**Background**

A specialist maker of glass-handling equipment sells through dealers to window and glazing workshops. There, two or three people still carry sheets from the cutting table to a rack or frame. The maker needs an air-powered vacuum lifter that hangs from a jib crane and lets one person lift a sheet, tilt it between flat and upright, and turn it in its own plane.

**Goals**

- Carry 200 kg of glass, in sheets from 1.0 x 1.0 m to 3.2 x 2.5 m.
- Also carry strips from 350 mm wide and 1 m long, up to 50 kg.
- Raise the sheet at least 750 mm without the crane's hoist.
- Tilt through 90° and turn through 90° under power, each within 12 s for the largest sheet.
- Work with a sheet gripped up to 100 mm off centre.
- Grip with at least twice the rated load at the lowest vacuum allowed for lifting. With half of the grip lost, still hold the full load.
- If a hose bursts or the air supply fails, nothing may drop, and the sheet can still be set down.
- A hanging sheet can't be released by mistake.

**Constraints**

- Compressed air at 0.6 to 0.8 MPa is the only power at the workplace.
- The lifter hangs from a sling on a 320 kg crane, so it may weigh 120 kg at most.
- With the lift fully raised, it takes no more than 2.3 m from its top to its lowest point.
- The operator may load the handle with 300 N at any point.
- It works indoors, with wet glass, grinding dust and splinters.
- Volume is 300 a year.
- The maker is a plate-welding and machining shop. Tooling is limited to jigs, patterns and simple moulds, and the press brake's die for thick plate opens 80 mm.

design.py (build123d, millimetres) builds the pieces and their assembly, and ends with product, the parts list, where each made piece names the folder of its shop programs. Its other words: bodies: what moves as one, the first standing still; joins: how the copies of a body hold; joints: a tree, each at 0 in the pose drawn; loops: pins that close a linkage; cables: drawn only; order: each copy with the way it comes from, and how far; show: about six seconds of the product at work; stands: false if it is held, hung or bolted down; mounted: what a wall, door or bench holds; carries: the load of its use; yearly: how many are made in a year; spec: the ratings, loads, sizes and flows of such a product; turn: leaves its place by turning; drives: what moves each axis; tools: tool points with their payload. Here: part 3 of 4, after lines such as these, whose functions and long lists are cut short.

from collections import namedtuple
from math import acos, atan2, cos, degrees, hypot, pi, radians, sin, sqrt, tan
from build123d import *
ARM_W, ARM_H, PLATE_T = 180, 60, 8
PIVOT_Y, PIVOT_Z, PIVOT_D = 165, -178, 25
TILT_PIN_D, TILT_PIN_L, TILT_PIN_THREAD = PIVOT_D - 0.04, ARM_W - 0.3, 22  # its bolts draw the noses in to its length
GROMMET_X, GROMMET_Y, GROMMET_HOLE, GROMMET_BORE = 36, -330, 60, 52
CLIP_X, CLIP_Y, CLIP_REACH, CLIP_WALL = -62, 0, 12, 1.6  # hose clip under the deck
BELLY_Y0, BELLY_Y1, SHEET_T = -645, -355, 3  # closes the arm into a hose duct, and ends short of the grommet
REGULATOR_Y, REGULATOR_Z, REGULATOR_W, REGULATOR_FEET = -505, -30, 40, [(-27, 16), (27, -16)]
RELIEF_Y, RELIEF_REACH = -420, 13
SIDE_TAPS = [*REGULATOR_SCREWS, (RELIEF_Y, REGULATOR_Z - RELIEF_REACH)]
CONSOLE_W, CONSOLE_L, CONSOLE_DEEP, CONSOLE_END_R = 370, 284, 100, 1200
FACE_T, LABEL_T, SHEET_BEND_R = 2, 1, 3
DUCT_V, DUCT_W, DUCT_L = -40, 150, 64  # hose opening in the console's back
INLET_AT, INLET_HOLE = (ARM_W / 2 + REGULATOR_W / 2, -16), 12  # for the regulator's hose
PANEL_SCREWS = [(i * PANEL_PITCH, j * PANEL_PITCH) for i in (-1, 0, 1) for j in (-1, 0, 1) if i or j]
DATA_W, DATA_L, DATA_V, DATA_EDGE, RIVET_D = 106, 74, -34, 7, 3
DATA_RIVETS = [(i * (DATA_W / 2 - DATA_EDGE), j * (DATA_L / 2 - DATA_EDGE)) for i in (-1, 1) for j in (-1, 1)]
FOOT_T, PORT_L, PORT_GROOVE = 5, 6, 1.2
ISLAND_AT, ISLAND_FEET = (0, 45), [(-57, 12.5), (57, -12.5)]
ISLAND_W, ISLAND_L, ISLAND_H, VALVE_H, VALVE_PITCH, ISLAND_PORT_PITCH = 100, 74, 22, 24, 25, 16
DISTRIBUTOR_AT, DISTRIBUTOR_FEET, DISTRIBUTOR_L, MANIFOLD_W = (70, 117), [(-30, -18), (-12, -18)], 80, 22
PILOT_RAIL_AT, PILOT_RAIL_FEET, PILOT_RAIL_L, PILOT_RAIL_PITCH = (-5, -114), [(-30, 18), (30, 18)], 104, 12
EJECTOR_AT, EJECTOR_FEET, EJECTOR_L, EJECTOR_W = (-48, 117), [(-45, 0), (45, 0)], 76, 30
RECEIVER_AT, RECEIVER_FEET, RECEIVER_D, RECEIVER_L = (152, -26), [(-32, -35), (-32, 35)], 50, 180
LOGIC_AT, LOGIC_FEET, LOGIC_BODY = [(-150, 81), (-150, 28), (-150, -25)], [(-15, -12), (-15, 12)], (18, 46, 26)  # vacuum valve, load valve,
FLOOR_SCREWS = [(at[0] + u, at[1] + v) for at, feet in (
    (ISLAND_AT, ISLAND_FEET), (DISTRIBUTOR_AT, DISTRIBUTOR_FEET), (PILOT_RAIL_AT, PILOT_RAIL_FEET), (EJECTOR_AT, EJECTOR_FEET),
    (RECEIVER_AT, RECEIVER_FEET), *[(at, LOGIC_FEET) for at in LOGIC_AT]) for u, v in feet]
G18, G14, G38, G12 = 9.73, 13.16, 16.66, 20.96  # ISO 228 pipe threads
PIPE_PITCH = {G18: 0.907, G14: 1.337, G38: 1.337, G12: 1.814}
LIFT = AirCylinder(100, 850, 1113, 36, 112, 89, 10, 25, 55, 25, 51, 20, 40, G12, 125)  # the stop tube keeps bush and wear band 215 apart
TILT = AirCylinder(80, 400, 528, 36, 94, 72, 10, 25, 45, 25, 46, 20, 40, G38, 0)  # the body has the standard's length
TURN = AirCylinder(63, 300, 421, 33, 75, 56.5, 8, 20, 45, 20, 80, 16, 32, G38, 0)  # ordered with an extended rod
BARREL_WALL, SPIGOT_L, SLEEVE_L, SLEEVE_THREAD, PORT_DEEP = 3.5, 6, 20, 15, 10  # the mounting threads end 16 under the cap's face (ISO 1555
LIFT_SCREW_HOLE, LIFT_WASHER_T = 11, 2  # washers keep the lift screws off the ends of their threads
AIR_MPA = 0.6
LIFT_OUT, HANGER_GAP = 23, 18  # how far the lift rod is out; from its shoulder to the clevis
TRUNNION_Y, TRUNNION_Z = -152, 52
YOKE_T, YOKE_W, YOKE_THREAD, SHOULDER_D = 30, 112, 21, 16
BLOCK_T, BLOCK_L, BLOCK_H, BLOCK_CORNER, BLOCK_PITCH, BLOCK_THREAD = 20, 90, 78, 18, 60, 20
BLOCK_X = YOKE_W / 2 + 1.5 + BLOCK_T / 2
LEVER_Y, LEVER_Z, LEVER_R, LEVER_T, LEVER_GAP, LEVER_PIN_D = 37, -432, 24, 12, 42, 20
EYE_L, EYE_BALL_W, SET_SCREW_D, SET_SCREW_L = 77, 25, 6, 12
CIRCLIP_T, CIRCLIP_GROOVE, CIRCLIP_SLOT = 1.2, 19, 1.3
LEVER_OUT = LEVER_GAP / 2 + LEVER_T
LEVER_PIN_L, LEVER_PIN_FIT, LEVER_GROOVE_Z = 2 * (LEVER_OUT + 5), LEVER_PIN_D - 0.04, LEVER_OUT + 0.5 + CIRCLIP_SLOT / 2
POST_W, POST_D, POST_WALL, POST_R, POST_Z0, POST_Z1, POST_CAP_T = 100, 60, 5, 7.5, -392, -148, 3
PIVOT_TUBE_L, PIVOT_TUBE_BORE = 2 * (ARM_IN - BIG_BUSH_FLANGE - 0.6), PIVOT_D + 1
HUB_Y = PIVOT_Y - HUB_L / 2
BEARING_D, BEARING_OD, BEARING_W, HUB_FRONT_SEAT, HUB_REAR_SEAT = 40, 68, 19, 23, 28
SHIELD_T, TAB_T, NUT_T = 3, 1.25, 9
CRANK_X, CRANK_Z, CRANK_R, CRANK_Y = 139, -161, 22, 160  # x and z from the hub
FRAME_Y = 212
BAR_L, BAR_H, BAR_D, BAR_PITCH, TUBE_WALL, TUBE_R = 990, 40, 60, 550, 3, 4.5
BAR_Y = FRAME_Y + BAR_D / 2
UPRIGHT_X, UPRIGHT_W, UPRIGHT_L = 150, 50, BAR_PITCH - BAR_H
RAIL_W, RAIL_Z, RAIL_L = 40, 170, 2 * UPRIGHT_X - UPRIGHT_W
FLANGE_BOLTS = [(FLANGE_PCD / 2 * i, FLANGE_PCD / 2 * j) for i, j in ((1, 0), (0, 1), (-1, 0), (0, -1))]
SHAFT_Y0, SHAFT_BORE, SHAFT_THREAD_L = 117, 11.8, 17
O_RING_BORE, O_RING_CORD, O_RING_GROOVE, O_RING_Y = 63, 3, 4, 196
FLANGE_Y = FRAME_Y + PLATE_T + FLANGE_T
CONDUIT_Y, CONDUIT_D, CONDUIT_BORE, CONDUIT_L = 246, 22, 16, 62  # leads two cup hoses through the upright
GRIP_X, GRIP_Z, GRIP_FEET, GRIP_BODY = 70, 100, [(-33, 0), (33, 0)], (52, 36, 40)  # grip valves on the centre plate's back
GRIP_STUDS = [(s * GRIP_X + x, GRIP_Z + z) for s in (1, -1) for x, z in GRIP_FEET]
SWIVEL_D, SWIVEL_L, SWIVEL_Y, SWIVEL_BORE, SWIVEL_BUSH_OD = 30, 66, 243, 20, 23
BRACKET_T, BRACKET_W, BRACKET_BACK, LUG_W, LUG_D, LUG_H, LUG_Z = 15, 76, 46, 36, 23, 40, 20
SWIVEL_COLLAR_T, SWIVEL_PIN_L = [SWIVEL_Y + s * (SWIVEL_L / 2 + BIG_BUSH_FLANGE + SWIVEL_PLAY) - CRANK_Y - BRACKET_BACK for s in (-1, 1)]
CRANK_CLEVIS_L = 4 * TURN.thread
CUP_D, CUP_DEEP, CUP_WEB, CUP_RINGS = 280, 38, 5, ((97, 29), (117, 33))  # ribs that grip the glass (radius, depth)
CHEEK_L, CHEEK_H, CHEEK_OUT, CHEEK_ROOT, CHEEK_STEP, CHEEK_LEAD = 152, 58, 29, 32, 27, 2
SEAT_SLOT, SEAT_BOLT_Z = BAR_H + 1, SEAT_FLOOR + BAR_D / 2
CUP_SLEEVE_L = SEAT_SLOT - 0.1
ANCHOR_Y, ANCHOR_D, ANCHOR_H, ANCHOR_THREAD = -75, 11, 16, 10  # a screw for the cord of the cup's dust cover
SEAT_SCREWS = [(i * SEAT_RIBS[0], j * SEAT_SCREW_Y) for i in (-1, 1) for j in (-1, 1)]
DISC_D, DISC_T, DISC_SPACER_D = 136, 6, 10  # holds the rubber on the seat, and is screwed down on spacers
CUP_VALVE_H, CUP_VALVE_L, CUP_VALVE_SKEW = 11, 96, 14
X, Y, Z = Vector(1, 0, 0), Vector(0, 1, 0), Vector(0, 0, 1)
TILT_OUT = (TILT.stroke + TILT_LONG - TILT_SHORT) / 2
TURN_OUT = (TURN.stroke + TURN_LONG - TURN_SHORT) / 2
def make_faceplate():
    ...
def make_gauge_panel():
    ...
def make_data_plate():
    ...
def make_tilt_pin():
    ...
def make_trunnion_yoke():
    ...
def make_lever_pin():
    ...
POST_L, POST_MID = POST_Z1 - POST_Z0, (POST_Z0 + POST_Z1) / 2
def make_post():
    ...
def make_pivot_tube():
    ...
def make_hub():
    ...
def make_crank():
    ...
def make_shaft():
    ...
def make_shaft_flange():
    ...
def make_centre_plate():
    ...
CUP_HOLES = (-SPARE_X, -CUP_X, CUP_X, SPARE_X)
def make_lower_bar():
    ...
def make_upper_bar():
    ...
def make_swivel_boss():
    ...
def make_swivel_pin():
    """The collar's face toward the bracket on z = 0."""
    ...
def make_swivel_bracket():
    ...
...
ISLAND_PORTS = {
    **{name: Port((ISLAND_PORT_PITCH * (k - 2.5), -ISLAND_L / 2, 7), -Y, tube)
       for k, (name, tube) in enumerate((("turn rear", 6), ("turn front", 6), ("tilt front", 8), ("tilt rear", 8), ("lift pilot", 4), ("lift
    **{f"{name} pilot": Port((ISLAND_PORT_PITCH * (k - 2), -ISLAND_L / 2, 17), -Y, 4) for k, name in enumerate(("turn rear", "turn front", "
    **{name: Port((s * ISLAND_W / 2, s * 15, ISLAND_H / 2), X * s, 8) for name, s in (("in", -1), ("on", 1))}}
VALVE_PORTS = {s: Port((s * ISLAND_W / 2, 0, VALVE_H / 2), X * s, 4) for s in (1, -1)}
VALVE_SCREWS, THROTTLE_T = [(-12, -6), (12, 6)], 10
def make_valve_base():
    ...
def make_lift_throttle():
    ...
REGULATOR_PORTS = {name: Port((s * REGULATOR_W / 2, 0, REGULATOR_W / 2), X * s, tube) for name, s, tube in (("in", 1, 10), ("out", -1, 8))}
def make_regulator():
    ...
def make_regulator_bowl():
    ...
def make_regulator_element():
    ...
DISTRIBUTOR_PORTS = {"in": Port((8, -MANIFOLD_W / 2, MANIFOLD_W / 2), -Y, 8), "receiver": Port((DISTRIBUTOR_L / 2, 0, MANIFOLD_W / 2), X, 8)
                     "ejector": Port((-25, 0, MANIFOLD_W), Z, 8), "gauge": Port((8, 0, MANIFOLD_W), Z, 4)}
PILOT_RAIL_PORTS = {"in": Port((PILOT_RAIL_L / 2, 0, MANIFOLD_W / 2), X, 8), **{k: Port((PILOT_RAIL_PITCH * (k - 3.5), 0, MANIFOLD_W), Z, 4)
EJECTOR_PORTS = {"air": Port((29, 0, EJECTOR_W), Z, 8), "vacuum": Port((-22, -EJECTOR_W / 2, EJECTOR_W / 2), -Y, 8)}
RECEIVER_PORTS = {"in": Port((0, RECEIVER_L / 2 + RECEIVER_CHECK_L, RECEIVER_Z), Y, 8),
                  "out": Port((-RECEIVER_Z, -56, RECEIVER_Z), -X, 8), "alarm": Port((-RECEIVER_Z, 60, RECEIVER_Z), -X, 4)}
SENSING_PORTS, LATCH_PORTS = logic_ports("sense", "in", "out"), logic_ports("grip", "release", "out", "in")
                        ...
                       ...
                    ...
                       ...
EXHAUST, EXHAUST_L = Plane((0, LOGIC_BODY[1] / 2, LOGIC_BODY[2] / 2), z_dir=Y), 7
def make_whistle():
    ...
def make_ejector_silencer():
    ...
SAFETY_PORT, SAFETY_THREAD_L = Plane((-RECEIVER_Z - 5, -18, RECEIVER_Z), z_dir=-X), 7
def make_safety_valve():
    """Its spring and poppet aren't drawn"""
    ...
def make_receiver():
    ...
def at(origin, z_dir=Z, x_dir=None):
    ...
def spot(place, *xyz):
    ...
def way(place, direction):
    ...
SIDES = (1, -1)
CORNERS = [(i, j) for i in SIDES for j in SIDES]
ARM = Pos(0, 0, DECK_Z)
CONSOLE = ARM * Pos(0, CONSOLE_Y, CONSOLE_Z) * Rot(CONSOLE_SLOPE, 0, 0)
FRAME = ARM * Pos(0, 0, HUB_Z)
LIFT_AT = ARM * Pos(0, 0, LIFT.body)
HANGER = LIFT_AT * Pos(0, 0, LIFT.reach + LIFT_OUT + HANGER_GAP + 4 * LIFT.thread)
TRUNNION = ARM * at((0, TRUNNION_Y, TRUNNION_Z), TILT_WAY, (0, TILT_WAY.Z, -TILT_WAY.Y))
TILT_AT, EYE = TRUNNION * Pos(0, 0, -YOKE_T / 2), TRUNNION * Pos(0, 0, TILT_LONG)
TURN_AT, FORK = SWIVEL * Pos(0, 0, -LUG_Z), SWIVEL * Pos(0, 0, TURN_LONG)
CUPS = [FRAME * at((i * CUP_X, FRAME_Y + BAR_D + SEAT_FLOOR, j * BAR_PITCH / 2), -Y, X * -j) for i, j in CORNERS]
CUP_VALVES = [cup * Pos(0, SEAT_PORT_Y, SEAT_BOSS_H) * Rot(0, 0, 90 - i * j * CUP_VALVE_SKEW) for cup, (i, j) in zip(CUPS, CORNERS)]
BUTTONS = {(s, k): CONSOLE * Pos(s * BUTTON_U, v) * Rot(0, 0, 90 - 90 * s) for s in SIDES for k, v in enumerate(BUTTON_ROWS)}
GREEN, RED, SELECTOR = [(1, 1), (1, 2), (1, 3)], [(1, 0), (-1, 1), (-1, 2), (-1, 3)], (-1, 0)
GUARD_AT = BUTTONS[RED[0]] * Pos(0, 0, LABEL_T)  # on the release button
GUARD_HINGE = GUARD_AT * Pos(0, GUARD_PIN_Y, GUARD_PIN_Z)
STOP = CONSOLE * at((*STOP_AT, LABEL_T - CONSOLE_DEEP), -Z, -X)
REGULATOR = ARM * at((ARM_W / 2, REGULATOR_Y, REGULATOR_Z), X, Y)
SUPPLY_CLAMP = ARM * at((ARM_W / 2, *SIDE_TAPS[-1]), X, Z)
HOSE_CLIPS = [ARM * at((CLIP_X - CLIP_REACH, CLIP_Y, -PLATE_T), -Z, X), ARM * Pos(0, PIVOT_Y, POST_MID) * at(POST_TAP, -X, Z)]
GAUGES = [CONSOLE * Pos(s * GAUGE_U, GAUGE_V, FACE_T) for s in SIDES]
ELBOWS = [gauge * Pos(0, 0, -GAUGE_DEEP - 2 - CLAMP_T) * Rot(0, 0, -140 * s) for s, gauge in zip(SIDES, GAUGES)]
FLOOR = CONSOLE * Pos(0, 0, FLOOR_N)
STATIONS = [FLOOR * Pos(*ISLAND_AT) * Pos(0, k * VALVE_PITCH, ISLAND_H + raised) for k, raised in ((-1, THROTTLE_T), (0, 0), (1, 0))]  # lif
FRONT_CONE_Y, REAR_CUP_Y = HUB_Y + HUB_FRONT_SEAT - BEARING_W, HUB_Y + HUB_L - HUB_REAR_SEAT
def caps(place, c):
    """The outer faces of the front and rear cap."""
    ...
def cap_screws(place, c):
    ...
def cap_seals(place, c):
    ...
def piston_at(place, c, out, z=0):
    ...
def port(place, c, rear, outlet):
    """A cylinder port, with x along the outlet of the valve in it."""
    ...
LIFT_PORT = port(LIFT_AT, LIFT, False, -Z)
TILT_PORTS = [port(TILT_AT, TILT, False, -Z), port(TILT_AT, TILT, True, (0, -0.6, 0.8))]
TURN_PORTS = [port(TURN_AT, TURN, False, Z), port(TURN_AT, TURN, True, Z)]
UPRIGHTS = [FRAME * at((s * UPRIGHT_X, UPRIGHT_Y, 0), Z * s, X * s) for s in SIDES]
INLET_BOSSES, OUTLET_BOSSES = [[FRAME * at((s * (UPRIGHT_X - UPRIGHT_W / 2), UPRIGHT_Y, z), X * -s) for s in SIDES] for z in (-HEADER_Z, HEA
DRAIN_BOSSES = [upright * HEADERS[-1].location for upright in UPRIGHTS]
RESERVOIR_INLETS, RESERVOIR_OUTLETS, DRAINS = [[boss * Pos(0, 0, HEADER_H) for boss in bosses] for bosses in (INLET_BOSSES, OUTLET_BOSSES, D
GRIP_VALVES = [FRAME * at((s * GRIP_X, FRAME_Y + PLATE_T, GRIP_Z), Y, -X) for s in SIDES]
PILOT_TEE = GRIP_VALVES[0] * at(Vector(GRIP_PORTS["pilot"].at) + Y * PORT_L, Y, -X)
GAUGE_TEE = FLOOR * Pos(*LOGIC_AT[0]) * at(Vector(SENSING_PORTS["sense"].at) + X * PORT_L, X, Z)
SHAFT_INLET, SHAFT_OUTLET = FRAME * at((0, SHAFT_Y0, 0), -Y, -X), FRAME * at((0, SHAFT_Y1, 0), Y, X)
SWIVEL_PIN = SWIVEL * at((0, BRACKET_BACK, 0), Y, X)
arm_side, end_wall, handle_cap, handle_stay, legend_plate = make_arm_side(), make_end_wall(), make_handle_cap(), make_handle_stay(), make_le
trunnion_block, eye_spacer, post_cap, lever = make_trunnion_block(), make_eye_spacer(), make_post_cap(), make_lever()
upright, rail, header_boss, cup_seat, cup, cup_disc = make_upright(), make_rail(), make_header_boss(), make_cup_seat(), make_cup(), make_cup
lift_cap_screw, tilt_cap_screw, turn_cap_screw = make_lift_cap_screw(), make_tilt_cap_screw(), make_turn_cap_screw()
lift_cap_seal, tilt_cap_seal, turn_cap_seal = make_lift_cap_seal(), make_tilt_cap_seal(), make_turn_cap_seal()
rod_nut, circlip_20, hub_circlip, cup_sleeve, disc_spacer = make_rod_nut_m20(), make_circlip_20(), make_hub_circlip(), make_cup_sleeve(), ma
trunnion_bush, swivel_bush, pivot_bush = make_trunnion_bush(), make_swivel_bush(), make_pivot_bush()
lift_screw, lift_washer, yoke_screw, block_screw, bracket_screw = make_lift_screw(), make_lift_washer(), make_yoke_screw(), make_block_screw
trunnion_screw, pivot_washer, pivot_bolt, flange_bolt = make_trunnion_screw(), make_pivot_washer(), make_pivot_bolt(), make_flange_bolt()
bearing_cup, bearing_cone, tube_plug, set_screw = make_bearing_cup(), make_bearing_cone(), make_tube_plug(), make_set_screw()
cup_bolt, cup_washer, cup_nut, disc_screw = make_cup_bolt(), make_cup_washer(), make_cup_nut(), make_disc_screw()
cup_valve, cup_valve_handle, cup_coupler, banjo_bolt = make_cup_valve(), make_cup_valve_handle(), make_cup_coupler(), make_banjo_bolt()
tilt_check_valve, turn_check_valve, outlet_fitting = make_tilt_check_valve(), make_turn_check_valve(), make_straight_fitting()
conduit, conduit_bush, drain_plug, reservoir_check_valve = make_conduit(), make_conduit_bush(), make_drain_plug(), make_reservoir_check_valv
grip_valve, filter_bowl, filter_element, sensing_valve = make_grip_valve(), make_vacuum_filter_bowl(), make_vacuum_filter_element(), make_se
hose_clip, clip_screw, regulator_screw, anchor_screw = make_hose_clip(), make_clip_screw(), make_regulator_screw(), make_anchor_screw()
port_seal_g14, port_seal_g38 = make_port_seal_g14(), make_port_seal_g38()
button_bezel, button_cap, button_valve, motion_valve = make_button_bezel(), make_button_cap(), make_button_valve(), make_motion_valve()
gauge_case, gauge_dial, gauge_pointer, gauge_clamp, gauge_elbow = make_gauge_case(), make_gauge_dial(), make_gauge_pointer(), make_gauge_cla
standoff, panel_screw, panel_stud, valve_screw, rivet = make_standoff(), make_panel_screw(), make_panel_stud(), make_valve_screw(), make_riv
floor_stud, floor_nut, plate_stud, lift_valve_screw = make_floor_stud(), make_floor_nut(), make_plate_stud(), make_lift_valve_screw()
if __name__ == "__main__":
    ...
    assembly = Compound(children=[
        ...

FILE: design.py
        SUPPLY_CLAMP * make_supply_clamp(),  # Supply clamp-1
        *[place * Pos(0, 0, 2) * clip_screw for place in (*HOSE_CLIPS, SUPPLY_CLAMP)],  # Clip screw
        REGULATOR * make_regulator(),  # Regulator-1
        REGULATOR * make_regulator_bowl(),  # Regulator bowl-1
        REGULATOR * make_regulator_element(),  # Regulator element-1
        *[REGULATOR * Pos(y, z, FOOT_T) * regulator_screw for y, z in REGULATOR_FEET],  # Regulator screw
        FLOOR * Pos(*INLET_AT) * make_inlet_grommet(),  # Inlet grommet-1
        CONSOLE * Pos(0, DUCT_V, -CONSOLE_DEEP) * make_duct_edging(),  # Duct edging-1

        LIFT_AT * make_lift_barrel(),  # Lift barrel-1
        LIFT_AT * make_lift_front_cap(),  # Lift front cap-1
        caps(LIFT_AT, LIFT)[1] * make_lift_rear_cap(),  # Lift rear cap-1
        *[place * lift_cap_screw for place in cap_screws(LIFT_AT, LIFT)],  # Lift cap screw
        *[place * lift_cap_seal for place in cap_seals(LIFT_AT, LIFT)],  # Lift cap seal
        LIFT_AT * Pos(0, 0, -10) * make_lift_rod_bush(),  # Lift rod bush-1
        LIFT_AT * Pos(0, 0, LIFT.boss_l - 9) * make_lift_rod_seal(),  # Lift rod seal-1
        LIFT_AT * Pos(0, 0, LIFT_OUT) * make_lift_rod(),  # Lift rod-1
        piston_at(LIFT_AT, LIFT, LIFT_OUT) * make_lift_piston(),  # Lift piston-1
        piston_at(LIFT_AT, LIFT, LIFT_OUT, 5) * make_lift_wear_band(),  # Lift wear band-1
        piston_at(LIFT_AT, LIFT, LIFT_OUT, 18) * make_lift_piston_seal(),  # Lift piston seal-1
        piston_at(LIFT_AT, LIFT, LIFT_OUT, piston_l(LIFT)) * make_lift_stop_tube(),  # Lift stop tube-1
        *[ARM * at((i * LIFT.pitch / 2, j * LIFT.pitch / 2, -PLATE_T), -Z) * lift_washer for i, j in CORNERS],  # Lift washer
        *[ARM * at((i * LIFT.pitch / 2, j * LIFT.pitch / 2, -PLATE_T - LIFT_WASHER_T), -Z) * lift_screw for i, j in CORNERS],  # Lift screw
        LIFT_PORT * make_lift_check_valve(),  # Lift check valve-1
        port(LIFT_AT, LIFT, True, Z) * make_breather(),  # Breather-1
        HANGER * Pos(0, 0, -4 * LIFT.thread - 10) * rod_nut,  # Rod nut M20-1
        HANGER * make_hanger_clevis(),  # Hanger clevis-1
        HANGER * at((0, -LIFT.thread, 0), -Y) * make_hanger_pin(),  # Hanger pin-1
        HANGER * at((0, LIFT.thread + 0.25, 0), Y) * circlip_20,  # Hanger circlip-1

        ARM * Pos(0, PIVOT_Y, POST_MID) * make_post(),  # Post-1
        *[ARM * Pos(0, PIVOT_Y, z) * post_cap for z in (POST_Z1, POST_Z0 - POST_CAP_T)],  # Post cap
        ARM * at((-PIVOT_TUBE_L / 2, PIVOT_Y, PIVOT_Z), X) * make_pivot_tube(),  # Pivot tube-1
        FRAME * at((0, HUB_Y, 0), Y) * make_hub(),  # Hub-1
        *[ARM * at((x, 0, 0), X, Y) * lever for x in (LEVER_GAP / 2, -LEVER_OUT)],  # Lever
        FRAME * at((0, CRANK_Y + LEVER_T / 2 + 0.5, 0), -Y, X) * make_crank(),  # Crank-1
        FRAME * at((CRANK_X, CRANK_Y - LEVER_T / 2 + 0.5, CRANK_Z), -Y) * make_crank_bush(),  # Crank bush-1
        *[ARM * at((s * PIVOT_TUBE_L / 2, PIVOT_Y, PIVOT_Z), X * s) * pivot_bush for s in SIDES],  # Pivot bush
        ARM * at((-TILT_PIN_L / 2, PIVOT_Y, PIVOT_Z), X) * make_tilt_pin(),  # Tilt pin-1
        *[ARM * at((s * ARM_W / 2, PIVOT_Y, PIVOT_Z), X * s) * pivot_washer for s in SIDES],  # Pivot washer
        *[ARM * at((s * (ARM_W / 2 + 3), PIVOT_Y, PIVOT_Z), X * s) * pivot_bolt for s in SIDES],  # Pivot bolt

        *[ARM * at((s * (BLOCK_X + BLOCK_T / 2), TRUNNION_Y, 0), X * -s, Y * -s) * trunnion_block for s in SIDES],  # Trunnion block
        *[ARM * at((s * (BLOCK_X - BLOCK_T / 2), TRUNNION_Y, TRUNNION_Z), X * -s) * trunnion_bush for s in SIDES],  # Trunnion bush
        *[ARM * at((i * BLOCK_X, TRUNNION_Y + j * BLOCK_PITCH / 2, -PLATE_T), -Z) * block_screw for i, j in CORNERS],  # Block screw
        TILT_AT * make_tilt_barrel(),  # Tilt barrel-1
        TILT_AT * make_tilt_front_cap(),  # Tilt front cap-1
        caps(TILT_AT, TILT)[1] * make_tilt_rear_cap(),  # Tilt rear cap-1
        *[place * tilt_cap_screw for place in cap_screws(TILT_AT, TILT)],  # Tilt cap screw
        *[place * tilt_cap_seal for place in cap_seals(TILT_AT, TILT)],  # Tilt cap seal
        TILT_AT * Pos(0, 0, -10) * make_tilt_rod_bush(),  # Tilt rod bush-1
        TILT_AT * Pos(0, 0, TILT.boss_l - 9) * make_tilt_rod_seal(),  # Tilt rod seal-1
        TILT_AT * Pos(0, 0, TILT_OUT) * make_tilt_rod(),  # Tilt rod-1
        piston_at(TILT_AT, TILT, TILT_OUT) * make_tilt_piston(),  # Tilt piston-1
        piston_at(TILT_AT, TILT, TILT_OUT, 5) * make_tilt_wear_band(),  # Tilt wear band-1
        piston_at(TILT_AT, TILT, TILT_OUT, 18) * make_tilt_piston_seal(),  # Tilt piston seal-1
        TILT_AT * make_trunnion_yoke(),  # Trunnion yoke-1
        *[TILT_AT * Pos(i * TILT.pitch / 2, j * TILT.pitch / 2, YOKE_T) * yoke_screw for i, j in CORNERS],  # Yoke screw
        *[TRUNNION * at((0, -s * YOKE_W / 2, 0), Y * -s) * trunnion_screw for s in SIDES],  # Trunnion screw
        *[place * tilt_check_valve for place in TILT_PORTS],  # Tilt check valve
        EYE * Pos(0, 0, -EYE_L - 10) * rod_nut,  # Rod nut M20-2
        EYE * make_rod_eye(),  # Rod eye-1
        EYE * make_rod_eye_ball(),  # Rod eye ball-1
        *[EYE * at((0, s * (EYE_BALL_W / 2 + 0.25), 0), Y * s) * eye_spacer for s in SIDES],  # Eye spacer
        EYE * at((0, 0, 0), Y) * make_lever_pin(),  # Lever pin-1

        EYE * at((0, LEVER_GROOVE_Z - CIRCLIP_T / 2, 0), Y) * circlip_20,  # Circlip 20-1
        EYE * at((0, CIRCLIP_T / 2 - LEVER_GROOVE_Z, 0), -Y) * circlip_20,  # Circlip 20-2
        *[ARM * at((s * (LEVER_OUT - LEVER_T / 2), LEVER_Y - LEVER_PIN_FIT / 2 - SET_SCREW_L, LEVER_Z), -Y) * set_screw for s in SIDES],  # Set screw

        FRAME * at((0, BAR_Y, BAR_PITCH / 2), X, Y) * make_upper_bar(),  # Upper bar-1
        FRAME * at((0, BAR_Y, -BAR_PITCH / 2), X, Y) * make_lower_bar(),  # Lower bar-1
        *[place * upright for place in UPRIGHTS],  # Upright
        *[FRAME * at((0, FRAME_Y + RAIL_W / 2, s * RAIL_Z), X, Y) * rail for s in SIDES],  # Rail
        FRAME * at((0, FRAME_Y + PLATE_T, 0), -Y, X) * make_centre_plate(),  # Centre plate-1
        *[place * header_boss for place in (*INLET_BOSSES, *OUTLET_BOSSES, *DRAIN_BOSSES)],  # Header boss
        *[FRAME * at((s * UPRIGHT_X - CONDUIT_L / 2, CONDUIT_Y, 0), X) * conduit for s in SIDES],  # Conduit
        *[FRAME * at((i * UPRIGHT_X + j * CONDUIT_L / 2, CONDUIT_Y, 0), X * j) * conduit_bush for i, j in CORNERS],  # Conduit bush
        *[FRAME * Pos(x, BAR_Y, s * BAR_PITCH / 2 - CUP_SLEEVE_L / 2) * cup_sleeve for s in SIDES for x in CUP_HOLES],  # Cup sleeve
        FRAME * at((UPRIGHT_X, SWIVEL_Y - SWIVEL_L / 2, BAR_PITCH / 2), Y) * make_swivel_boss(),  # Swivel boss-1
        *[FRAME * at((UPRIGHT_X, SWIVEL_Y + s * SWIVEL_L / 2, BAR_PITCH / 2), Y * s) * swivel_bush for s in SIDES],  # Swivel bush
        *[FRAME * at((i * BAR_L / 2, BAR_Y, j * BAR_PITCH / 2), X * i, Y) * tube_plug for i, j in CORNERS],  # Tube plug
        FRAME * at((0, SHAFT_Y0, 0), Y, Z) * make_shaft(),  # Shaft-1
        FRAME * at((0, FLANGE_Y, 0), -Y, X) * make_shaft_flange(),  # Shaft flange-1
        *[FRAME * at((x, FRAME_Y, z), -Y) * flange_bolt for x, z in FLANGE_BOLTS],  # Flange bolt
        FRAME * at((0, HUB_Y + HUB_FRONT_SEAT, 0), -Y) * bearing_cup,  # Bearing cup-1
        FRAME * at((0, HUB_Y + HUB_FRONT_SEAT, 0), -Y) * bearing_cone,  # Bearing cone-1
        FRAME * at((0, REAR_CUP_Y, 0), Y) * bearing_cup,  # Bearing cup-2
        FRAME * at((0, REAR_CUP_Y, 0), Y) * bearing_cone,  # Bearing cone-2
        *[FRAME * at((0, y, 0), Y * s) * hub_circlip for y, s in zip((HUB_Y + HUB_FRONT_SEAT, REAR_CUP_Y), SIDES)],  # Hub circlip
        FRAME * at((0, O_RING_Y, 0), Y) * make_shaft_seal(),  # Shaft seal-1
        FRAME * at((0, FRONT_CONE_Y, 0), -Y) * make_bearing_shield(),  # Bearing shield-1
        FRAME * at((0, FRONT_CONE_Y - SHIELD_T, 0), -Y, Z) * make_lock_washer(),  # Lock washer-1
        FRAME * at((0, FRONT_CONE_Y - SHIELD_T - TAB_T, 0), -Y) * make_shaft_nut(),  # Shaft nut-1
        SHAFT_INLET * make_union_spindle(),  # Union spindle-1
        SHAFT_INLET * make_union_body(),  # Union body-1
        SHAFT_OUTLET * make_shaft_tee(),  # Shaft tee-1
        *[place * reservoir_check_valve for place in RESERVOIR_INLETS],  # Reservoir check valve
        *[place * outlet_fitting for place in RESERVOIR_OUTLETS],  # Straight fitting
        *[place * drain_plug for place in DRAINS],  # Drain plug
        *[place * grip_valve for place in GRIP_VALVES],  # Grip valve
        *[place * filter_bowl for place in GRIP_VALVES],  # Vacuum filter bowl
        *[place * filter_element for place in GRIP_VALVES],  # Vacuum filter element
        *[FRAME * at((x, FRAME_Y, z), Y) * plate_stud for x, z in GRIP_STUDS],  # Plate stud
        *[place * Pos(x, y, FOOT_T) * floor_nut for place in GRIP_VALVES for x, y in GRIP_FEET],  # Plate nut
        PILOT_TEE * make_pilot_tee(),  # Pilot tee-1

        TURN_AT * make_turn_barrel(),  # Turn barrel-1
        TURN_AT * make_turn_front_cap(),  # Turn front cap-1
        caps(TURN_AT, TURN)[1] * make_turn_rear_cap(),  # Turn rear cap-1
        *[place * turn_cap_screw for place in cap_screws(TURN_AT, TURN)],  # Turn cap screw
        *[place * turn_cap_seal for place in cap_seals(TURN_AT, TURN)],  # Turn cap seal
        TURN_AT * Pos(0, 0, -10) * make_turn_rod_bush(),  # Turn rod bush-1
        TURN_AT * Pos(0, 0, TURN.boss_l - 9) * make_turn_rod_seal(),  # Turn rod seal-1
        TURN_AT * Pos(0, 0, TURN_OUT) * make_turn_rod(),  # Turn rod-1
        piston_at(TURN_AT, TURN, TURN_OUT) * make_turn_piston(),  # Turn piston-1
        piston_at(TURN_AT, TURN, TURN_OUT, 5) * make_turn_wear_band(),  # Turn wear band-1
        piston_at(TURN_AT, TURN, TURN_OUT, 18) * make_turn_piston_seal(),  # Turn piston seal-1
        TURN_AT * make_swivel_bracket(),  # Swivel bracket-1
        *[TURN_AT * Pos(i * TURN.pitch / 2, j * TURN.pitch / 2, BRACKET_T) * bracket_screw for i, j in CORNERS],  # Bracket screw
        SWIVEL_PIN * make_swivel_pin(),  # Swivel pin-1
        SWIVEL_PIN * at((CROSS_PIN_L / 2, 0, -LUG_D / 2), X, Z) * make_cross_pin(),  # Cross pin-1
        SWIVEL_PIN * Pos(0, 0, SWIVEL_PIN_L) * pivot_washer,  # Pivot washer-3
        SWIVEL_PIN * Pos(0, 0, SWIVEL_PIN_L + 3) * pivot_bolt,  # Pivot bolt-3
        *[place * turn_check_valve for place in TURN_PORTS],  # Turn check valve
        FORK * Pos(0, 0, -CRANK_CLEVIS_L - 8) * make_rod_nut_m16(),  # Rod nut M16-1
        FORK * make_crank_clevis(),  # Crank clevis-1
        FORK * at((0, -TURN.thread, 0), -Y) * make_crank_pin(),  # Crank pin-1
        FORK * at((0, TURN.thread + 0.25, 0), Y) * make_circlip_16(),  # Circlip 16-1

        *[place * cup_seat for place in CUPS],  # Cup seat
        *[place * cup for place in CUPS],  # Cup
        *[place * at((0, 0, -CUP_WEB), -Z, -X) * cup_disc for place in CUPS],  # Cup disc
        *[place * at((x, y, -CUP_WEB - DISC_T), -Z) * disc_screw for place in CUPS for x, y in SEAT_SCREWS],  # Disc screw
        *[place * Pos(x, y, -CUP_WEB) * disc_spacer for place in CUPS for x, y in SEAT_SCREWS],  # Disc spacer
        *[place * Pos(0, ANCHOR_Y, ANCHOR_H) * anchor_screw for place in CUPS],  # Anchor screw
        *[place * at((0, s * CHEEK_OUT, SEAT_BOLT_Z), Y * s) * cup_washer for place in CUPS for s in SIDES],  # Cup washer
        *[place * at((0, -CHEEK_OUT - 2, SEAT_BOLT_Z), -Y, X) * cup_bolt for place in CUPS],  # Cup bolt
        *[place * at((0, CHEEK_OUT + 2, SEAT_BOLT_Z), Y, X) * cup_nut for place in CUPS],  # Cup nut
        *[place * cup_valve for place in CUP_VALVES],  # Cup valve
        *[place * cup_valve_handle for place in CUP_VALVES],  # Cup valve handle
        *[place * cup_coupler for place in CUP_VALVES],  # Cup coupler
        *[place * Pos(0, 0, CUP_EYE) * banjo_bolt for place in CUP_VALVES],  # Banjo bolt
        *[place * face * port_seal_g14 for place in CUP_VALVES for face in (Pos(0, 0, 0), at((0, 0, CUP_EYE), -Z))],  # Banjo seal
        *[place * port_seal_g14 for place in (SHAFT_INLET, SHAFT_OUTLET, *RESERVOIR_INLETS, *RESERVOIR_OUTLETS)],  # Fitting seal
        *[place * port_seal_g38 for place in (*TILT_PORTS, *TURN_PORTS)],  # Port seal
        LIFT_PORT * make_port_seal_g12(),  # Check valve seal-1

        FLOOR * Pos(*ISLAND_AT) * make_valve_base(),  # Valve base-1
        STATIONS[0] * Pos(0, 0, -THROTTLE_T) * make_lift_throttle(),  # Lift throttle-1
        *[place * motion_valve for place in STATIONS],  # Motion valve
        *[STATIONS[0] * Pos(u, v, VALVE_H) * lift_valve_screw for u, v in VALVE_SCREWS],  # Lift valve screw
        *[place * Pos(u, v, VALVE_H) * valve_screw for place in STATIONS[1:] for u, v in VALVE_SCREWS],  # Valve screw
        FLOOR * Pos(*DISTRIBUTOR_AT) * make_distributor(),  # Distributor-1
        FLOOR * Pos(*PILOT_RAIL_AT) * make_pilot_rail(),  # Pilot rail-1
        FLOOR * Pos(*RECEIVER_AT) * make_receiver(),  # Receiver-1
        FLOOR * Pos(*RECEIVER_AT) * make_safety_valve(),  # Safety valve-1
        FLOOR * Pos(*EJECTOR_AT) * make_ejector(),  # Ejector-1
        FLOOR * Pos(*EJECTOR_AT) * make_ejector_silencer(),  # Ejector silencer-1
        FLOOR * Pos(*LOGIC_AT[0]) * sensing_valve,  # Vacuum valve-1
        FLOOR * Pos(*LOGIC_AT[0]) * make_whistle(),  # Whistle-1
        GAUGE_TEE * make_gauge_tee(),  # Gauge tee-1
        FLOOR * Pos(*LOGIC_AT[1]) * sensing_valve,  # Load valve-1
        FLOOR * Pos(*LOGIC_AT[2]) * make_grip_latch(),  # Grip latch-1
        STOP * Pos(0, 0, LABEL_T) * button_bezel,  # Stop bezel-1
        STOP * Pos(0, 0, LABEL_T) * make_stop_button(),  # Stop button-1
        STOP * make_stop_valve(),  # Stop valve-1
        *[FLOOR * Pos(u, v, -SHEET_T) * floor_stud for u, v in FLOOR_SCREWS],  # Floor stud
        *[FLOOR * Pos(u, v, FOOT_T) * floor_nut for u, v in FLOOR_SCREWS],  # Floor nut
        *[FLOOR * Pos(u, v, -SHEET_T) * panel_stud for u, v in PANEL_SCREWS],  # Panel stud
        *[FLOOR * Pos(u, v) * standoff for u, v in PANEL_SCREWS],  # Standoff
        CONSOLE * Pos(0, 0, -FACE_T) * make_faceplate(),  # Faceplate-1
        *[place * legend_plate for place in BUTTONS.values()],  # Legend plate
        *[BUTTONS[k] * Pos(0, 0, LABEL_T) * button_bezel for k in (*GREEN, *RED)],  # Button bezel
        *[BUTTONS[k] * Pos(0, 0, LABEL_T) * button_cap for k in GREEN],  # Green button
        *[BUTTONS[k] * Pos(0, 0, LABEL_T) * button_cap for k in RED],  # Red button
        GUARD_AT * make_guard_ring(),  # Guard ring-1
        GUARD_HINGE * Rot(-90, 0, 0) * Pos(0, -GUARD_PIN_Y, -GUARD_PIN_Z) * make_guard_flap(),  # Guard flap-1
        BUTTONS[SELECTOR] * Pos(0, 0, LABEL_T) * button_bezel,  # Selector bezel-1
        BUTTONS[SELECTOR] * Pos(0, 0, LABEL_T) * make_selector_knob(),  # Selector knob-1
        *[place * button_valve for place in BUTTONS.values()],  # Button valve
        CONSOLE * make_gauge_panel(),  # Gauge panel-1
        CONSOLE * Pos(0, DATA_V, FACE_T) * make_data_plate(),  # Data plate-1
        *[CONSOLE * Pos(u, DATA_V + v, FACE_T + LABEL_T) * rivet for u, v in DATA_RIVETS],  # Rivet
        GAUGES[0] * gauge_case,  # Pressure gauge-1
        GAUGES[0] * gauge_dial,  # Pressure dial-1
        GAUGES[0] * Rot(0, 0, 63) * gauge_pointer,  # Pressure pointer-1
        GAUGES[1] * gauge_case,  # Vacuum gauge-1
        GAUGES[1] * gauge_dial,  # Vacuum dial-1
        GAUGES[1] * Rot(0, 0, -45) * gauge_pointer,  # Vacuum pointer-1
        *[place * Pos(0, 0, -FACE_T) * gauge_clamp for place in GAUGES],  # Gauge clamp
        *[place * gauge_elbow for place in ELBOWS],  # Gauge elbow
        *[CONSOLE * Pos(u, v, FACE_T) * panel_screw for u, v in PANEL_SCREWS],  # Panel screw
    ])


# ---------------------------------------------------------------- hoses; a station is (body, point, direction)
def bent(body, place, radius, *corners):
    """A hose laid from corner to corner, with bends of that radius."""
    corners = [spot(place, *c) for c in corners]
    stations = [(corners[0], (corners[1] - corners[0]).normalized())]
    for a, b, c in zip(corners, corners[1:], corners[2:]):
        into, out = (b - a).normalized(), (c - b).normalized()
        angle = radians(into.get_angle(out))
        if angle > 0.01:
            start, side, steps = b - into * radius * tan(angle / 2), (out - into * into.dot(out)).normalized(), 1 + int(angle / 0.9)
            for t in [angle * k / steps for k in range(steps + 1)]:
                stations.append((start + into * radius * sin(t) + side * radius * (1 - cos(t)), into * cos(t) + side * sin(t)))
    stations.append((corners[-1], (corners[-1] - corners[-2]).normalized()))
    return [(body, *s) for s in stations]


def hanging(first, points, last):
    """A free hose between two stations, through (body, point on the arm's frame)."""
    spots = [first[1], *[spot(ARM, *p) for _, p in points], last[1]]
    bends = [(b - a).normalized() * (c - b).length + (c - b).normalized() * (b - a).length for a, b, c in zip(spots, spots[1:], spots[2:])]
    return [first, *[(body, p, d.normalized()) for (body, _), p, d in zip(points, spots[1:], bends)], last]


def beside(stations, offset):
    """One hose of a bundle."""
    offset, out = Vector(offset), []
    for (_, _, last), (body, point, direction) in zip([stations[0], *stations], stations):
        offset -= (last + direction) * offset.dot(direction) / (1 + last.dot(direction))
        out.append((body, point + offset, direction))
    return out


def on_arm(body, point, direction):
    return (body, spot(ARM, *point), Vector(direction).normalized())


def socket(body, place, point, inward):
    return (body, spot(place, *point), way(place, inward))


def hose(d, finish, *legs):
    stations = [s for leg in legs for s in leg]
    kept = [s for s, after in zip(stations, stations[1:]) if (after[1] - s[1]).length > 1.5] + stations[-1:]
    return {"d": d, "finish": finish, "through": [[body, [round(v, 2) for v in p], [round(v, 3) for v in t]] for body, p, t in kept]}


def arm_point(station):
    return tuple(station[1] - ARM.position)


Mouth = namedtuple("Mouth", "body at out tube")
WHITE, YELLOW, BLUE, CLEAR = "white plastic", "#f2c418 plastic", "blue plastic", "#e6e2de plastic"


def mouths(place, ports, body="arm"):
    return {name: Mouth(body, spot(place, *(Vector(port.at) + port.way * PORT_L)), way(place, port.way), port.tube) for name, port in ports.items()}


def laid(place, start, lead_in, corners, lead_out, end):
    """From mouth to mouth: straight out of each for its lead, and past the corners between."""
    first, last = [[tuple(spot(place.inverse(), *(m.at + m.out * t))) for t in (0, lead)] for m, lead in ((start, lead_in), (end, lead_out))]
    return bent(start.body, place, 3 * start.tube + 1.5, *first, *corners, *last[::-1])


def inside(finish, start, end, lead_in, lead_out, *corners):
    return hose(start.tube, finish, laid(CONSOLE, start, lead_in, corners, lead_out, end))


def on_frame(finish, start, end, lead_in, lead_out, *corners):
    return hose(start.tube, finish, laid(FRAME, start, lead_in, corners, lead_out, end))


def ducted(start, station, lead_in, lead_out, *corners):
    """From the console through the arm to a station."""
    return laid(ARM, start, lead_in, corners, lead_out, Mouth("arm", station[1], -station[2], start.tube))


def through_clip(body, clip, reach, tube, heading):
    """Stations at both edges of a P-clip."""
    return [(body, spot(clip, reach, 0, tube / 2 + CLIP_WALL) + heading * t, heading) for t in (-6, 6)]


def to_valve(body, place, y=0):
    return socket(body, place, (BANJO_L, y, BANJO_Z), -X)


def at_grommet(dx, dy):
    return on_arm("arm", (GROMMET_X + dx, GROMMET_Y + dy, 8), Z)


def coil(start, end, turns=5, radius=21):
    """A spiral hose that goes on from a station, and ends with a quarter bend."""
    across = start[2]
    a, b, steps = start[1] + across * radius, end[1] - (end[2] + across) * radius, 8 * turns
    rings = []
    for k in range(steps + 1):
        t = radians(45 * k)
        heading = (across * cos(t) - Y * sin(t)) * radius * radians(360 * turns) + (b - a)
        rings.append((start[0], a + (b - a) * k / steps + (across * sin(t) - Y * (1 - cos(t))) * radius, heading.normalized()))
    lead_out = (end[0], end[1] - (end[2] * sqrt(0.5) + across * (1 - sqrt(0.5))) * radius, (end[2] + across).normalized())
    return [*rings, lead_out, end]


LIFT_WRAP = hanging(at_grommet(12, 6), [("arm", p) for p in ((57, -280, 72), (125, -140, 118), (166, -42, 250), (177, -30, 468), (155, -30, 727))], on_arm("arm", (149, -30, 872), Z))
TILT_WRAP = hanging(at_grommet(8, -16), [("arm", (64, -310, 85)), ("arm", (86, -266, 190)), ("tilt barrel", (78, -331, 335))], on_arm("tilt barrel", (44, -376, 444), (-0.47, -0.3, 0.83)))
TURN_WRAP = hanging(at_grommet(-13, 10), [("arm", p) for p in ((37, -288, 54), (106, -170, 84), (154, -92, 108), (184, -40, 160))]
                    + [("turn barrel", p) for p in ((125, 35, 182), (35, 105, 150), (-6, 146, 20), (9, 157, -28), (45, 163, -43), (81, 167, -28))], on_arm("turn barrel", (96, 168, 8), Z))
SUPPLY, LIFT_AIR, LIFT_PILOT, LIFT_SENSE = [beside(LIFT_WRAP, o) for o in ((5, 0, 0), (-5, -1, 0), (-2, 6.5, 0), (0, -7.5, 0))]
TILT_AIR, TILT_PILOT = [beside(TILT_WRAP, (x, 0, 0)) for x in (-2, 4.5)]
TURN_FRONT, TURN_REAR, TURN_FRONT_PILOT, TURN_REAR_PILOT, GRIP_PILOT, VACUUM_SENSE = [
    beside(TURN_WRAP, (*o, 0)) for o in ((-2.5, 3), (-2.5, -3), (2.5, 5), (2.5, -5), (5.5, -2), (5.5, 2))]
TILT_FRONT_FOOT, TILT_FRONT_PILOT_FOOT = at_grommet(-11, -12), at_grommet(-18, -8)
RELIEF, DECK_CLIP, POST_CLIP = [through_clip(*clip, Y) for clip in (("arm", SUPPLY_CLAMP, RELIEF_REACH, 10), ("arm", HOSE_CLIPS[0], CLIP_REACH, 8), ("carrier", HOSE_CLIPS[1], CLIP_REACH, 8))]
SUPPLY_RISE = hanging(RELIEF[1], [("arm", (99, -330, 8)), ("arm", (106, -230, 80))], SUPPLY[2])

# the mouths of the push-in sockets, unit by unit
BASE, DISTRIBUTOR, RAIL, RECEIVER, EJECTOR, VACUUM_VALVE, LOAD_VALVE, LATCH = [mouths(FLOOR * Pos(*place), ports) for place, ports in (
    (ISLAND_AT, ISLAND_PORTS), (DISTRIBUTOR_AT, DISTRIBUTOR_PORTS), (PILOT_RAIL_AT, PILOT_RAIL_PORTS), (RECEIVER_AT, RECEIVER_PORTS), (EJECTOR_AT, EJECTOR_PORTS),
    *zip(LOGIC_AT, (SENSING_PORTS, SENSING_PORTS, LATCH_PORTS)))]
LIFT_VALVE, TILT_VALVE, TURN_VALVE = [mouths(place, VALVE_PORTS) for place in STATIONS]
RELEASE, UP_BUTTON, UPRIGHT_BUTTON, LEVEL_BUTTON, GRIP_SELECTOR, DOWN_BUTTON, FLAT_BUTTON, QUARTER_BUTTON = [mouths(place, BUTTON_PORTS) for place in BUTTONS.values()]
STOP_VALVE, FEED = mouths(STOP, STOP_PORTS), mouths(REGULATOR, REGULATOR_PORTS)
PRESSURE_GAUGE, VACUUM_GAUGE = [Mouth("arm", spot(place, 0, ELBOW_L, ELBOW_Z), way(place, Y), 4) for place in ELBOWS]
INLET_INSIDE, INLET_OUTSIDE = [Mouth("arm", spot(FLOOR, *INLET_AT, -SHEET_T / 2), way(FLOOR, Z * s), 8) for s in SIDES]
UNION = Mouth("carrier", spot(SHAFT_INLET, UNION_L, 0, UNION_Z), -X, 8)
GRIPS, TEE = [mouths(place, GRIP_PORTS, "frame") for place in GRIP_VALVES], mouths(PILOT_TEE, PILOT_TEE_PORTS, "frame")
SENSE_TEE, SHAFT_TEE = mouths(GAUGE_TEE, GAUGE_TEE_PORTS), mouths(SHAFT_OUTLET, SHAFT_TEE_PORTS, "frame")


def cup_hose(i, j):
    """From the grip valve of its diagonal, through the upright's conduit, into the coil of cup (i, j)."""
    start, z = GRIPS[SIDES.index(i * j)][-i], 3 * j
    end = Mouth("frame", spot(FRAME, i * (UPRIGHT_X + CONDUIT_L / 2 + 4), CONDUIT_Y, z), X * -i, 6)
    way_out = laid(FRAME, start, 55, [], 85, end) if j == 1 else laid(FRAME, start, 30, [(0, 258 + 5 * i, 35)], 110, end)
    return hose(6, CLEAR, way_out, coil(way_out[-1], socket("frame", CUP_VALVES[CORNERS.index((i, j))], (CUP_VALVE_L, 0, CUP_VALVE_H), -X)))


# The lifter runs on air alone; there is no electric rail, motor, encoder or board.
# Supply, 0.6 to 0.8 MPa: 10 mm hose -> clamp -> filter-regulator (0.6 MPa) -> distributor -> ejector, pressure gauge and, through its check valve, the receiver.
# Receiver -> stop valve -> valve base -> pilot rail -> each button valve but the up button's, and the grip latch. The receiver, with its 9 bar safety valve, lets a load be set down after the supply has failed.
# The stop button shuts off and vents valve base and pilot rail: all five check valves shut, the axes stand, and the cups hold on.
# Lift, tilt and turn: a green and a red button pilot the two ends of a spring-centred 5/3 valve, whose centre vents both lines; letting go stops the axis.
# Each working port has a check valve with a meter-out throttle, opened by the pilot from the opposite line, so a burst hose drops nothing.
# The lift rises through the meter-in throttle under its valve and sinks through the throttle in its port; the throttled breather damps it.
# Vacuum: the ejector, always on, keeps -70 to -80 kPa -> rotary union -> shaft -> a check valve in each upright (1 l each) -> its grip valve and filter -> two cups that lie crosswise.
# A sense hose without flow runs back from the shaft's tee to the vacuum gauge and the vacuum valve, so both read the weaker circuit at the frame.
# The vacuum valve is fed from the receiver: from -60 kPa it feeds the up button, and short of that it vents the button's line and blows the whistle through its orifice.
# Grip: the selector resets the latch, whose pilot line is then empty, and the grip valves join the cups to the uprights.
# Release: selector off, and the upper red button under its hinged guard -> load valve, open only while the lift holds under 1.7 bar (1.3 empty, 4 with 200 kg) -> latch -> the grip valves shut the uprights off and vent the cups.
CABLES = [
    hose(22, YELLOW, LIFT_WRAP), hose(15, YELLOW, TILT_WRAP), hose(16, YELLOW, TURN_WRAP), hose(12, YELLOW, SUPPLY_RISE[1:]),  # open spiral wraps round the hoses, drawn as tubes
    # supply
    hose(10, WHITE, laid(ARM, FEED["in"], 12, [], 12, Mouth("arm", RELIEF[0][1], -Y, 10)), SUPPLY_RISE,
         SUPPLY[2:-1], bent("arm", ARM, 33, arm_point(SUPPLY[-2]), (152, -30, 915), (330, -15, 835))[1:]),
    hose(8, BLUE, laid(ARM, FEED["out"], 53, [], 13, INLET_OUTSIDE), laid(CONSOLE, INLET_INSIDE, 35, [], 7, DISTRIBUTOR["in"])),
    inside(BLUE, DISTRIBUTOR["ejector"], EJECTOR["air"], 17, 48), inside(BLUE, DISTRIBUTOR["receiver"], RECEIVER["in"], 14, 17),
    inside(BLUE, RECEIVER["out"], STOP_VALVE["in"], 39, 4), inside(BLUE, STOP_VALVE["out"], BASE["in"], 27, 27),
    inside(BLUE, BASE["on"], RAIL["in"], 29, 28), inside(BLUE, RECEIVER["alarm"], VACUUM_VALVE["in"], 9, 4, (45, 86, -54)),
    # the gauges' hoses lie in loops, so that their panel lifts clear of the window
    inside(BLUE, DISTRIBUTOR["gauge"], PRESSURE_GAUGE, 47, 5, (88, -20, -15), (90, -26, -44)), inside(CLEAR, SENSE_TEE["branch"], VACUUM_GAUGE, 25, 6, (-99, -25, -7), (-100, -45, -47)),
    # to the buttons, and their signals
    inside(BLUE, RAIL[0], QUARTER_BUTTON["in"], 12, 5, (-111, -75, -29)), inside(BLUE, RAIL[1], FLAT_BUTTON["in"], 14, 32),
    inside(BLUE, RAIL[2], LATCH["in"], 25, 27), inside(BLUE, RAIL[3], DOWN_BUTTON["in"], 15, 21),
    inside(BLUE, RAIL[4], GRIP_SELECTOR["in"], 15, 11), inside(BLUE, RAIL[5], RELEASE["in"], 15, 11),
    inside(BLUE, RAIL[6], UPRIGHT_BUTTON["in"], 14, 9), inside(BLUE, RAIL[7], LEVEL_BUTTON["in"], 12, 27),
    inside(BLUE, VACUUM_VALVE["out"], UP_BUTTON["in"], 6, 20, (-29, 55, -48)),
    inside(WHITE, UP_BUTTON["out"], LIFT_VALVE[1], 6, 6), inside(WHITE, DOWN_BUTTON["out"], LIFT_VALVE[-1], 5, 5),
    inside(WHITE, UPRIGHT_BUTTON["out"], TILT_VALVE[1], 10, 13), inside(WHITE, FLAT_BUTTON["out"], TILT_VALVE[-1], 27, 12),
    inside(WHITE, LEVEL_BUTTON["out"], TURN_VALVE[1], 14, 34), inside(WHITE, QUARTER_BUTTON["out"], TURN_VALVE[-1], 15, 38),
    inside(WHITE, GRIP_SELECTOR["out"], LATCH["grip"], 17, 16), inside(WHITE, RELEASE["out"], LOAD_VALVE["in"], 135, 7),
    inside(WHITE, LOAD_VALVE["out"], LATCH["release"], 22, 34),
    # to the cylinders
    hose(8, WHITE, ducted(BASE["lift"], LIFT_AIR[0], 82, 30), LIFT_AIR, [to_valve("arm", LIFT_PORT)]),
    hose(4, WHITE, ducted(BASE["lift pilot"], LIFT_PILOT[0], 41, 8, (50, -328, -13)), LIFT_PILOT, [to_valve("arm", LIFT_PORT, BANJO_TAP)]),

    hose(4, WHITE, ducted(LOAD_VALVE["sense"], LIFT_SENSE[0], 15, 8, (-63, -619, -22), (54, -348, -18)), LIFT_SENSE, [to_valve("arm", LIFT_PORT, -BANJO_TAP)]),
    hose(8, WHITE, ducted(BASE["tilt rear"], TILT_AIR[0], 81, 22, (32, -387, -27)), TILT_AIR, [to_valve("tilt barrel", TILT_PORTS[1])]),
    hose(4, WHITE, ducted(BASE["tilt rear pilot"], TILT_PILOT[0], 38, 17, (63, -356, -20)), TILT_PILOT, [to_valve("tilt barrel", TILT_PORTS[1], BANJO_TAP)]),
    hose(8, WHITE, ducted(BASE["tilt front"], TILT_FRONT_FOOT, 82, 29), hanging(TILT_FRONT_FOOT, [("arm", (10, -300, 112))], to_valve("tilt barrel", TILT_PORTS[0]))),
    hose(4, WHITE, ducted(BASE["tilt front pilot"], TILT_FRONT_PILOT_FOOT, 40, 22), hanging(TILT_FRONT_PILOT_FOOT, [("arm", (0, -298, 112))], to_valve("tilt barrel", TILT_PORTS[0], BANJO_TAP))),
    hose(6, WHITE, ducted(BASE["turn front"], TURN_FRONT[0], 53, 10, (8, -323, -37)), TURN_FRONT, [to_valve("turn barrel", TURN_PORTS[0])]),
    hose(4, WHITE, ducted(BASE["turn front pilot"], TURN_FRONT_PILOT[0], 39, 19, (16, -331, -16)), TURN_FRONT_PILOT, [to_valve("turn barrel", TURN_PORTS[0], BANJO_TAP)]),
    hose(6, WHITE, ducted(BASE["turn rear"], TURN_REAR[0], 55, 11, (-2, -336, -30)), TURN_REAR, [on_arm("turn barrel", (98, 180, 70), Z), to_valve("turn barrel", TURN_PORTS[1])]),
    hose(4, WHITE, ducted(BASE["turn rear pilot"], TURN_REAR_PILOT[0], 36, 42), TURN_REAR_PILOT, [on_arm("turn barrel", (92, 182, 70), Z), on_arm("turn barrel", (95, 156, 330), Z), to_valve("turn barrel", TURN_PORTS[1], BANJO_TAP)]),
    # the grip valves' pilot leaves the wrap in a loop, and passes between the frame's upper bar and rail
    hose(4, WHITE, ducted(LATCH["out"], GRIP_PILOT[0], 70, 46), GRIP_PILOT,
         [on_arm("turn barrel", (66, 176, 46), -X)], bent("frame", FRAME, 14, (30, 186, 244), (30, 186, 222), (104, 264, 222), (104, 262, 140), tuple(TEE[1].at - FRAME.position))),
    on_frame(WHITE, TEE[-1], GRIPS[1]["pilot"], 40, 17),
    # the vacuum's sense hose goes the same way
    hose(4, CLEAR, ducted(SENSE_TEE["run"], VACUUM_SENSE[0], 12, 64, (-74, -660, -21)), VACUUM_SENSE,
         [on_arm("turn barrel", (62, 170, 52), -X)], bent("frame", FRAME, 14, (22, 186, 244), (22, 186, 222), (22, 260, 222), (0, 282, 0), tuple(SHAFT_TEE["sense"].at - FRAME.position))),
    # vacuum; the hose bends with the tilt between its two clips, and lies still in a loop from the second to the union
    hose(8, CLEAR, ducted(EJECTOR["vacuum"], on_arm("arm", (CLIP_X, -300, -35), Y), 7, 60, (-64, -655, -24)), [on_arm("arm", (CLIP_X, -110, -35), Y)], DECK_CLIP,
         hanging(DECK_CLIP[1], [("arm", (-60, 62, -80))], POST_CLIP[0]), laid(ARM, Mouth("carrier", POST_CLIP[1][1], Y, 8), 35, [(-62, 196, -270)], 42, UNION)),
    *[on_frame(CLEAR, Mouth("frame", spot(SHAFT_OUTLET, s * TEE_L, 0, TEE_Z), X * s, 8), Mouth("frame", spot(inlet, 0, 0, CHECK_L), X * -s, 8), 25, 25) for s, inlet in zip(SIDES, RESERVOIR_INLETS)],
    *[on_frame(CLEAR, Mouth("frame", spot(outlet, 0, 0, FITTING_L), X * -s, 8), grip["tank"], 12, 12) for s, outlet, grip in zip(SIDES, RESERVOIR_OUTLETS, GRIPS)],
    *[cup_hose(i, j) for i, j in CORNERS],
]


# ---------------------------------------------------------------- the product
def copies(name, count=1, first=1):
    return [f"{name}-{k}" for k in range(first, first + count)]


def one(*names):
    return [f"{name}-1" for name in names]


def thread(male, d, pitch, start, end):
    return {"male": male, "d": d, "pitch": pitch, "from": list(start), "to": list(end)}


def along_z(male, d, pitch, z0, z1, x=0, y=0):
    return thread(male, d, pitch, (x, y, z0), (x, y, z1))


def pipe(male, d, z0, z1, x=0, y=0):
    return along_z(male, d, PIPE_PITCH[d], z0, z1, x, y)


def made(name, material, finish, *threads):
    entry = {"folder": name.lower().replace(" ", "_"), "material": material, "finish": finish}
    return {name: {**entry, "threads": list(threads)} if threads else entry}


def bought(name, sold_as, material=None, finish=None, *threads, **more):
    entry = {"bought": sold_as, "material": material, "finish": finish, "threads": list(threads), **more}
    return {name: {key: value for key, value in entry.items() if value}}


STEEL, STRONG, LIGHT = "mild steel S235", "structural steel S355", "aluminium 6061-T6"
ORANGE, DARK, ZINC = "#f08a12 paint", "#3c3d40 paint", "zinc steel"
COARSE = {4: 0.7, 5: 0.8, 6: 1, 8: 1.25, 10: 1.5, 12: 1.75}


def cylinder_pieces(axis, c):
    stop = f"stop tube {c.stop}, " if c.stop else ""
    unit, pitch = f"air cylinder {c.bore} x {c.stroke} to ISO 15552, TG {c.pitch}, profile barrel, double acting, adjustable air cushions, {stop}rod standing out {c.reach}, {round(AIR_MPA * pi / 4 * c.bore ** 2)} N at 6 bar", COARSE[c.screw]
    ported = thread(False, c.port, PIPE_PITCH[c.port], (c.width / 2, 0, -c.cap / 2), (c.width / 2 - PORT_DEEP - 2, 0, -c.cap / 2))
    return {
        **bought(f"{axis} barrel", unit, "aluminium 6063-T6", "anodised aluminium", *[
            along_z(False, c.screw, pitch, z, z + s * 25, i * c.pitch / 2, j * c.pitch / 2) for z, s in ((-c.cap, -1), (c.cap - c.body, 1)) for i, j in CORNERS]),
        **bought(f"{axis} front cap", unit, "aluminium A380", "black paint", ported),
        **bought(f"{axis} rear cap", unit, "aluminium A380", "black paint", ported),
        **bought(f"{axis} cap screw", unit, "steel C45", ZINC, along_z(False, c.screw, pitch, SLEEVE_L, SLEEVE_L - SLEEVE_THREAD), along_z(True, c.screw, pitch, -10, -c.cap)),
        **bought(f"{axis} cap seal", unit, "rubber NBR", "black rubber"),
        **bought(f"{axis} rod bush", unit, "sintered bronze", "bronze"),
        **bought(f"{axis} rod seal", unit, "TPU", "black rubber"),
        **bought(f"{axis} rod", unit, "hardened shaft steel", "chrome", along_z(True, c.thread, 1.5, c.reach, c.reach + c.thread_l)),
        **bought(f"{axis} piston", unit, LIGHT, "aluminium"),
        **bought(f"{axis} wear band", unit, "acetal (POM)", "white plastic"),
        **bought(f"{axis} piston seal", unit, "rubber NBR", "black rubber"),
        **(bought(f"{axis} stop tube", unit, LIGHT, "aluminium") if c.stop else {})}


def barrel_parts(axis):
    return [*one(*[f"{axis} {p}" for p in ("barrel", "front cap", "rear cap", "rod bush", "rod seal")]), *copies(f"{axis} cap screw", 8), *copies(f"{axis} cap seal", 2)]


def rod_parts(axis):
    return one(*[f"{axis} {p}" for p in ("rod", "piston", "wear band", "piston seal", *(["stop tube"] if axis == "Lift" else []))])


REGULATOR_UNIT = "air filter-regulator G1/4 with automatic drain and push-in ports, 0.5 to 8.5 bar"
EJECTOR_UNIT = "air-saving vacuum ejector, -85 kPa, 130 l/min, with check valve, holds -70 to -80 kPa"
GRIP_UNIT = "3/2 vacuum valve, air piloted, normally open, with filter and clear water bowl, 8 and 6 mm tube"
UNION_UNIT = "rotary push-in elbow G1/4 on ball bearings, 8 mm tube, for vacuum to -100 kPa"
STOP_HEAD = "mushroom stop head 40 mm for a 22 mm hole, latching, pull to release"
CUP_VALVE = "banjo mini ball valve G1/4 with wing handle and 6 mm hose coupler"
BUTTON, SELECTOR_HEAD = "push-button head 22 mm, flush, spring return", "selector head 22 mm, two positions"
GUARD = "hinged clear guard for 22 mm push-button heads, clipped round the bezel, with opening stop"
BEARING, EYE_UNIT = "taper roller bearing 32008, 40 x 68 x 19", "cylinder rod eye ISO 8139, M20 x 1.5, bore 20"
PRESSURE, VACUUM = "panel pressure gauge 50, 0 to 10 bar, G1/8", "panel vacuum gauge 50, -1 to 0 bar, G1/8"
NECK_THREAD, RING_NUT_THREAD, STUD_THREAD = along_z(True, 22, 1, -2, -BUTTON_NECK), along_z(False, 22, 1, -FACE_T, LABEL_T - BUTTON_NECK), pipe(True, G14, 0, -9)
BOWL_THREAD = (29, 1.5, (0, -REGULATOR_W / 2, REGULATOR_W / 2), (0, -REGULATOR_W / 2 - 6, REGULATOR_W / 2))
WHISTLE_THREAD = (G18, PIPE_PITCH[G18], tuple(EXHAUST.origin), tuple(EXHAUST.offset(-EXHAUST_L).origin))
SAFETY_THREAD = (G18, PIPE_PITCH[G18], tuple(SAFETY_PORT.origin), tuple(SAFETY_PORT.offset(-SAFETY_THREAD_L).origin))
FILTER_THREAD = (24, 1, tuple(FILTER_NECK.origin), tuple(FILTER_NECK.offset(5).origin))
HANGER_UNIT, CRANK_UNIT = [f"rod clevis DIN 71751 {d} x {2 * d}, M{d} x 1.5, with headed pin and circlip" for d in (LIFT.thread, TURN.thread)]

PIECES = {
    **made("Arm side", STRONG, ORANGE, *[along_z(False, 5, 0.8, PLATE_T, 0, *p) for p in SIDE_TAPS]),
    **made("Deck", STRONG, ORANGE, along_z(False, 5, 0.8, 0, -PLATE_T, CLIP_X - CLIP_REACH, CLIP_Y)),
    **made("Belly plate", STEEL, ORANGE),
    **made("Console tray", STEEL, ORANGE),
    **made("End wall", STEEL, ORANGE), **made("Handle stay", STEEL, ORANGE),
    **made("Handle", STEEL, "#f7a51c paint"), **made("Handle cap", STEEL, "#f7a51c paint"),
    **made("Faceplate", STEEL, DARK), **made("Gauge panel", STEEL, DARK),
    **made("Data plate", "aluminium 5052-H32", "anodised aluminium"), **made("Legend plate", "aluminium 5052-H32", "anodised aluminium"),
    **made("Tilt pin", "steel C45", "blackened steel", along_z(False, 10, 1.5, 0, TILT_PIN_THREAD), along_z(False, 10, 1.5, TILT_PIN_L, TILT_PIN_L - TILT_PIN_THREAD)),
    **made("Lever pin", "steel C45", "blackened steel"), **made("Swivel pin", "steel C45", "blackened steel", along_z(False, 10, 1.5, SWIVEL_PIN_L, SWIVEL_PIN_L - TILT_PIN_THREAD)),
    **made("Eye spacer", "free-cutting steel 11SMnPb30", ZINC), **made("Cup sleeve", STEEL, ORANGE), **made("Conduit", STEEL, ORANGE),
    **made("Trunnion block", LIGHT, "anodised aluminium", *[thread(False, 8, 1.25, (s * BLOCK_PITCH / 2, 0, BLOCK_T / 2), (s * BLOCK_PITCH / 2, BLOCK_THREAD, BLOCK_T / 2)) for s in SIDES]),
    **made("Trunnion yoke", LIGHT, "anodised aluminium", *[thread(False, 12, 1.75, (0, s * YOKE_W / 2, YOKE_T / 2), (0, s * (YOKE_W / 2 - YOKE_THREAD), YOKE_T / 2)) for s in SIDES]),
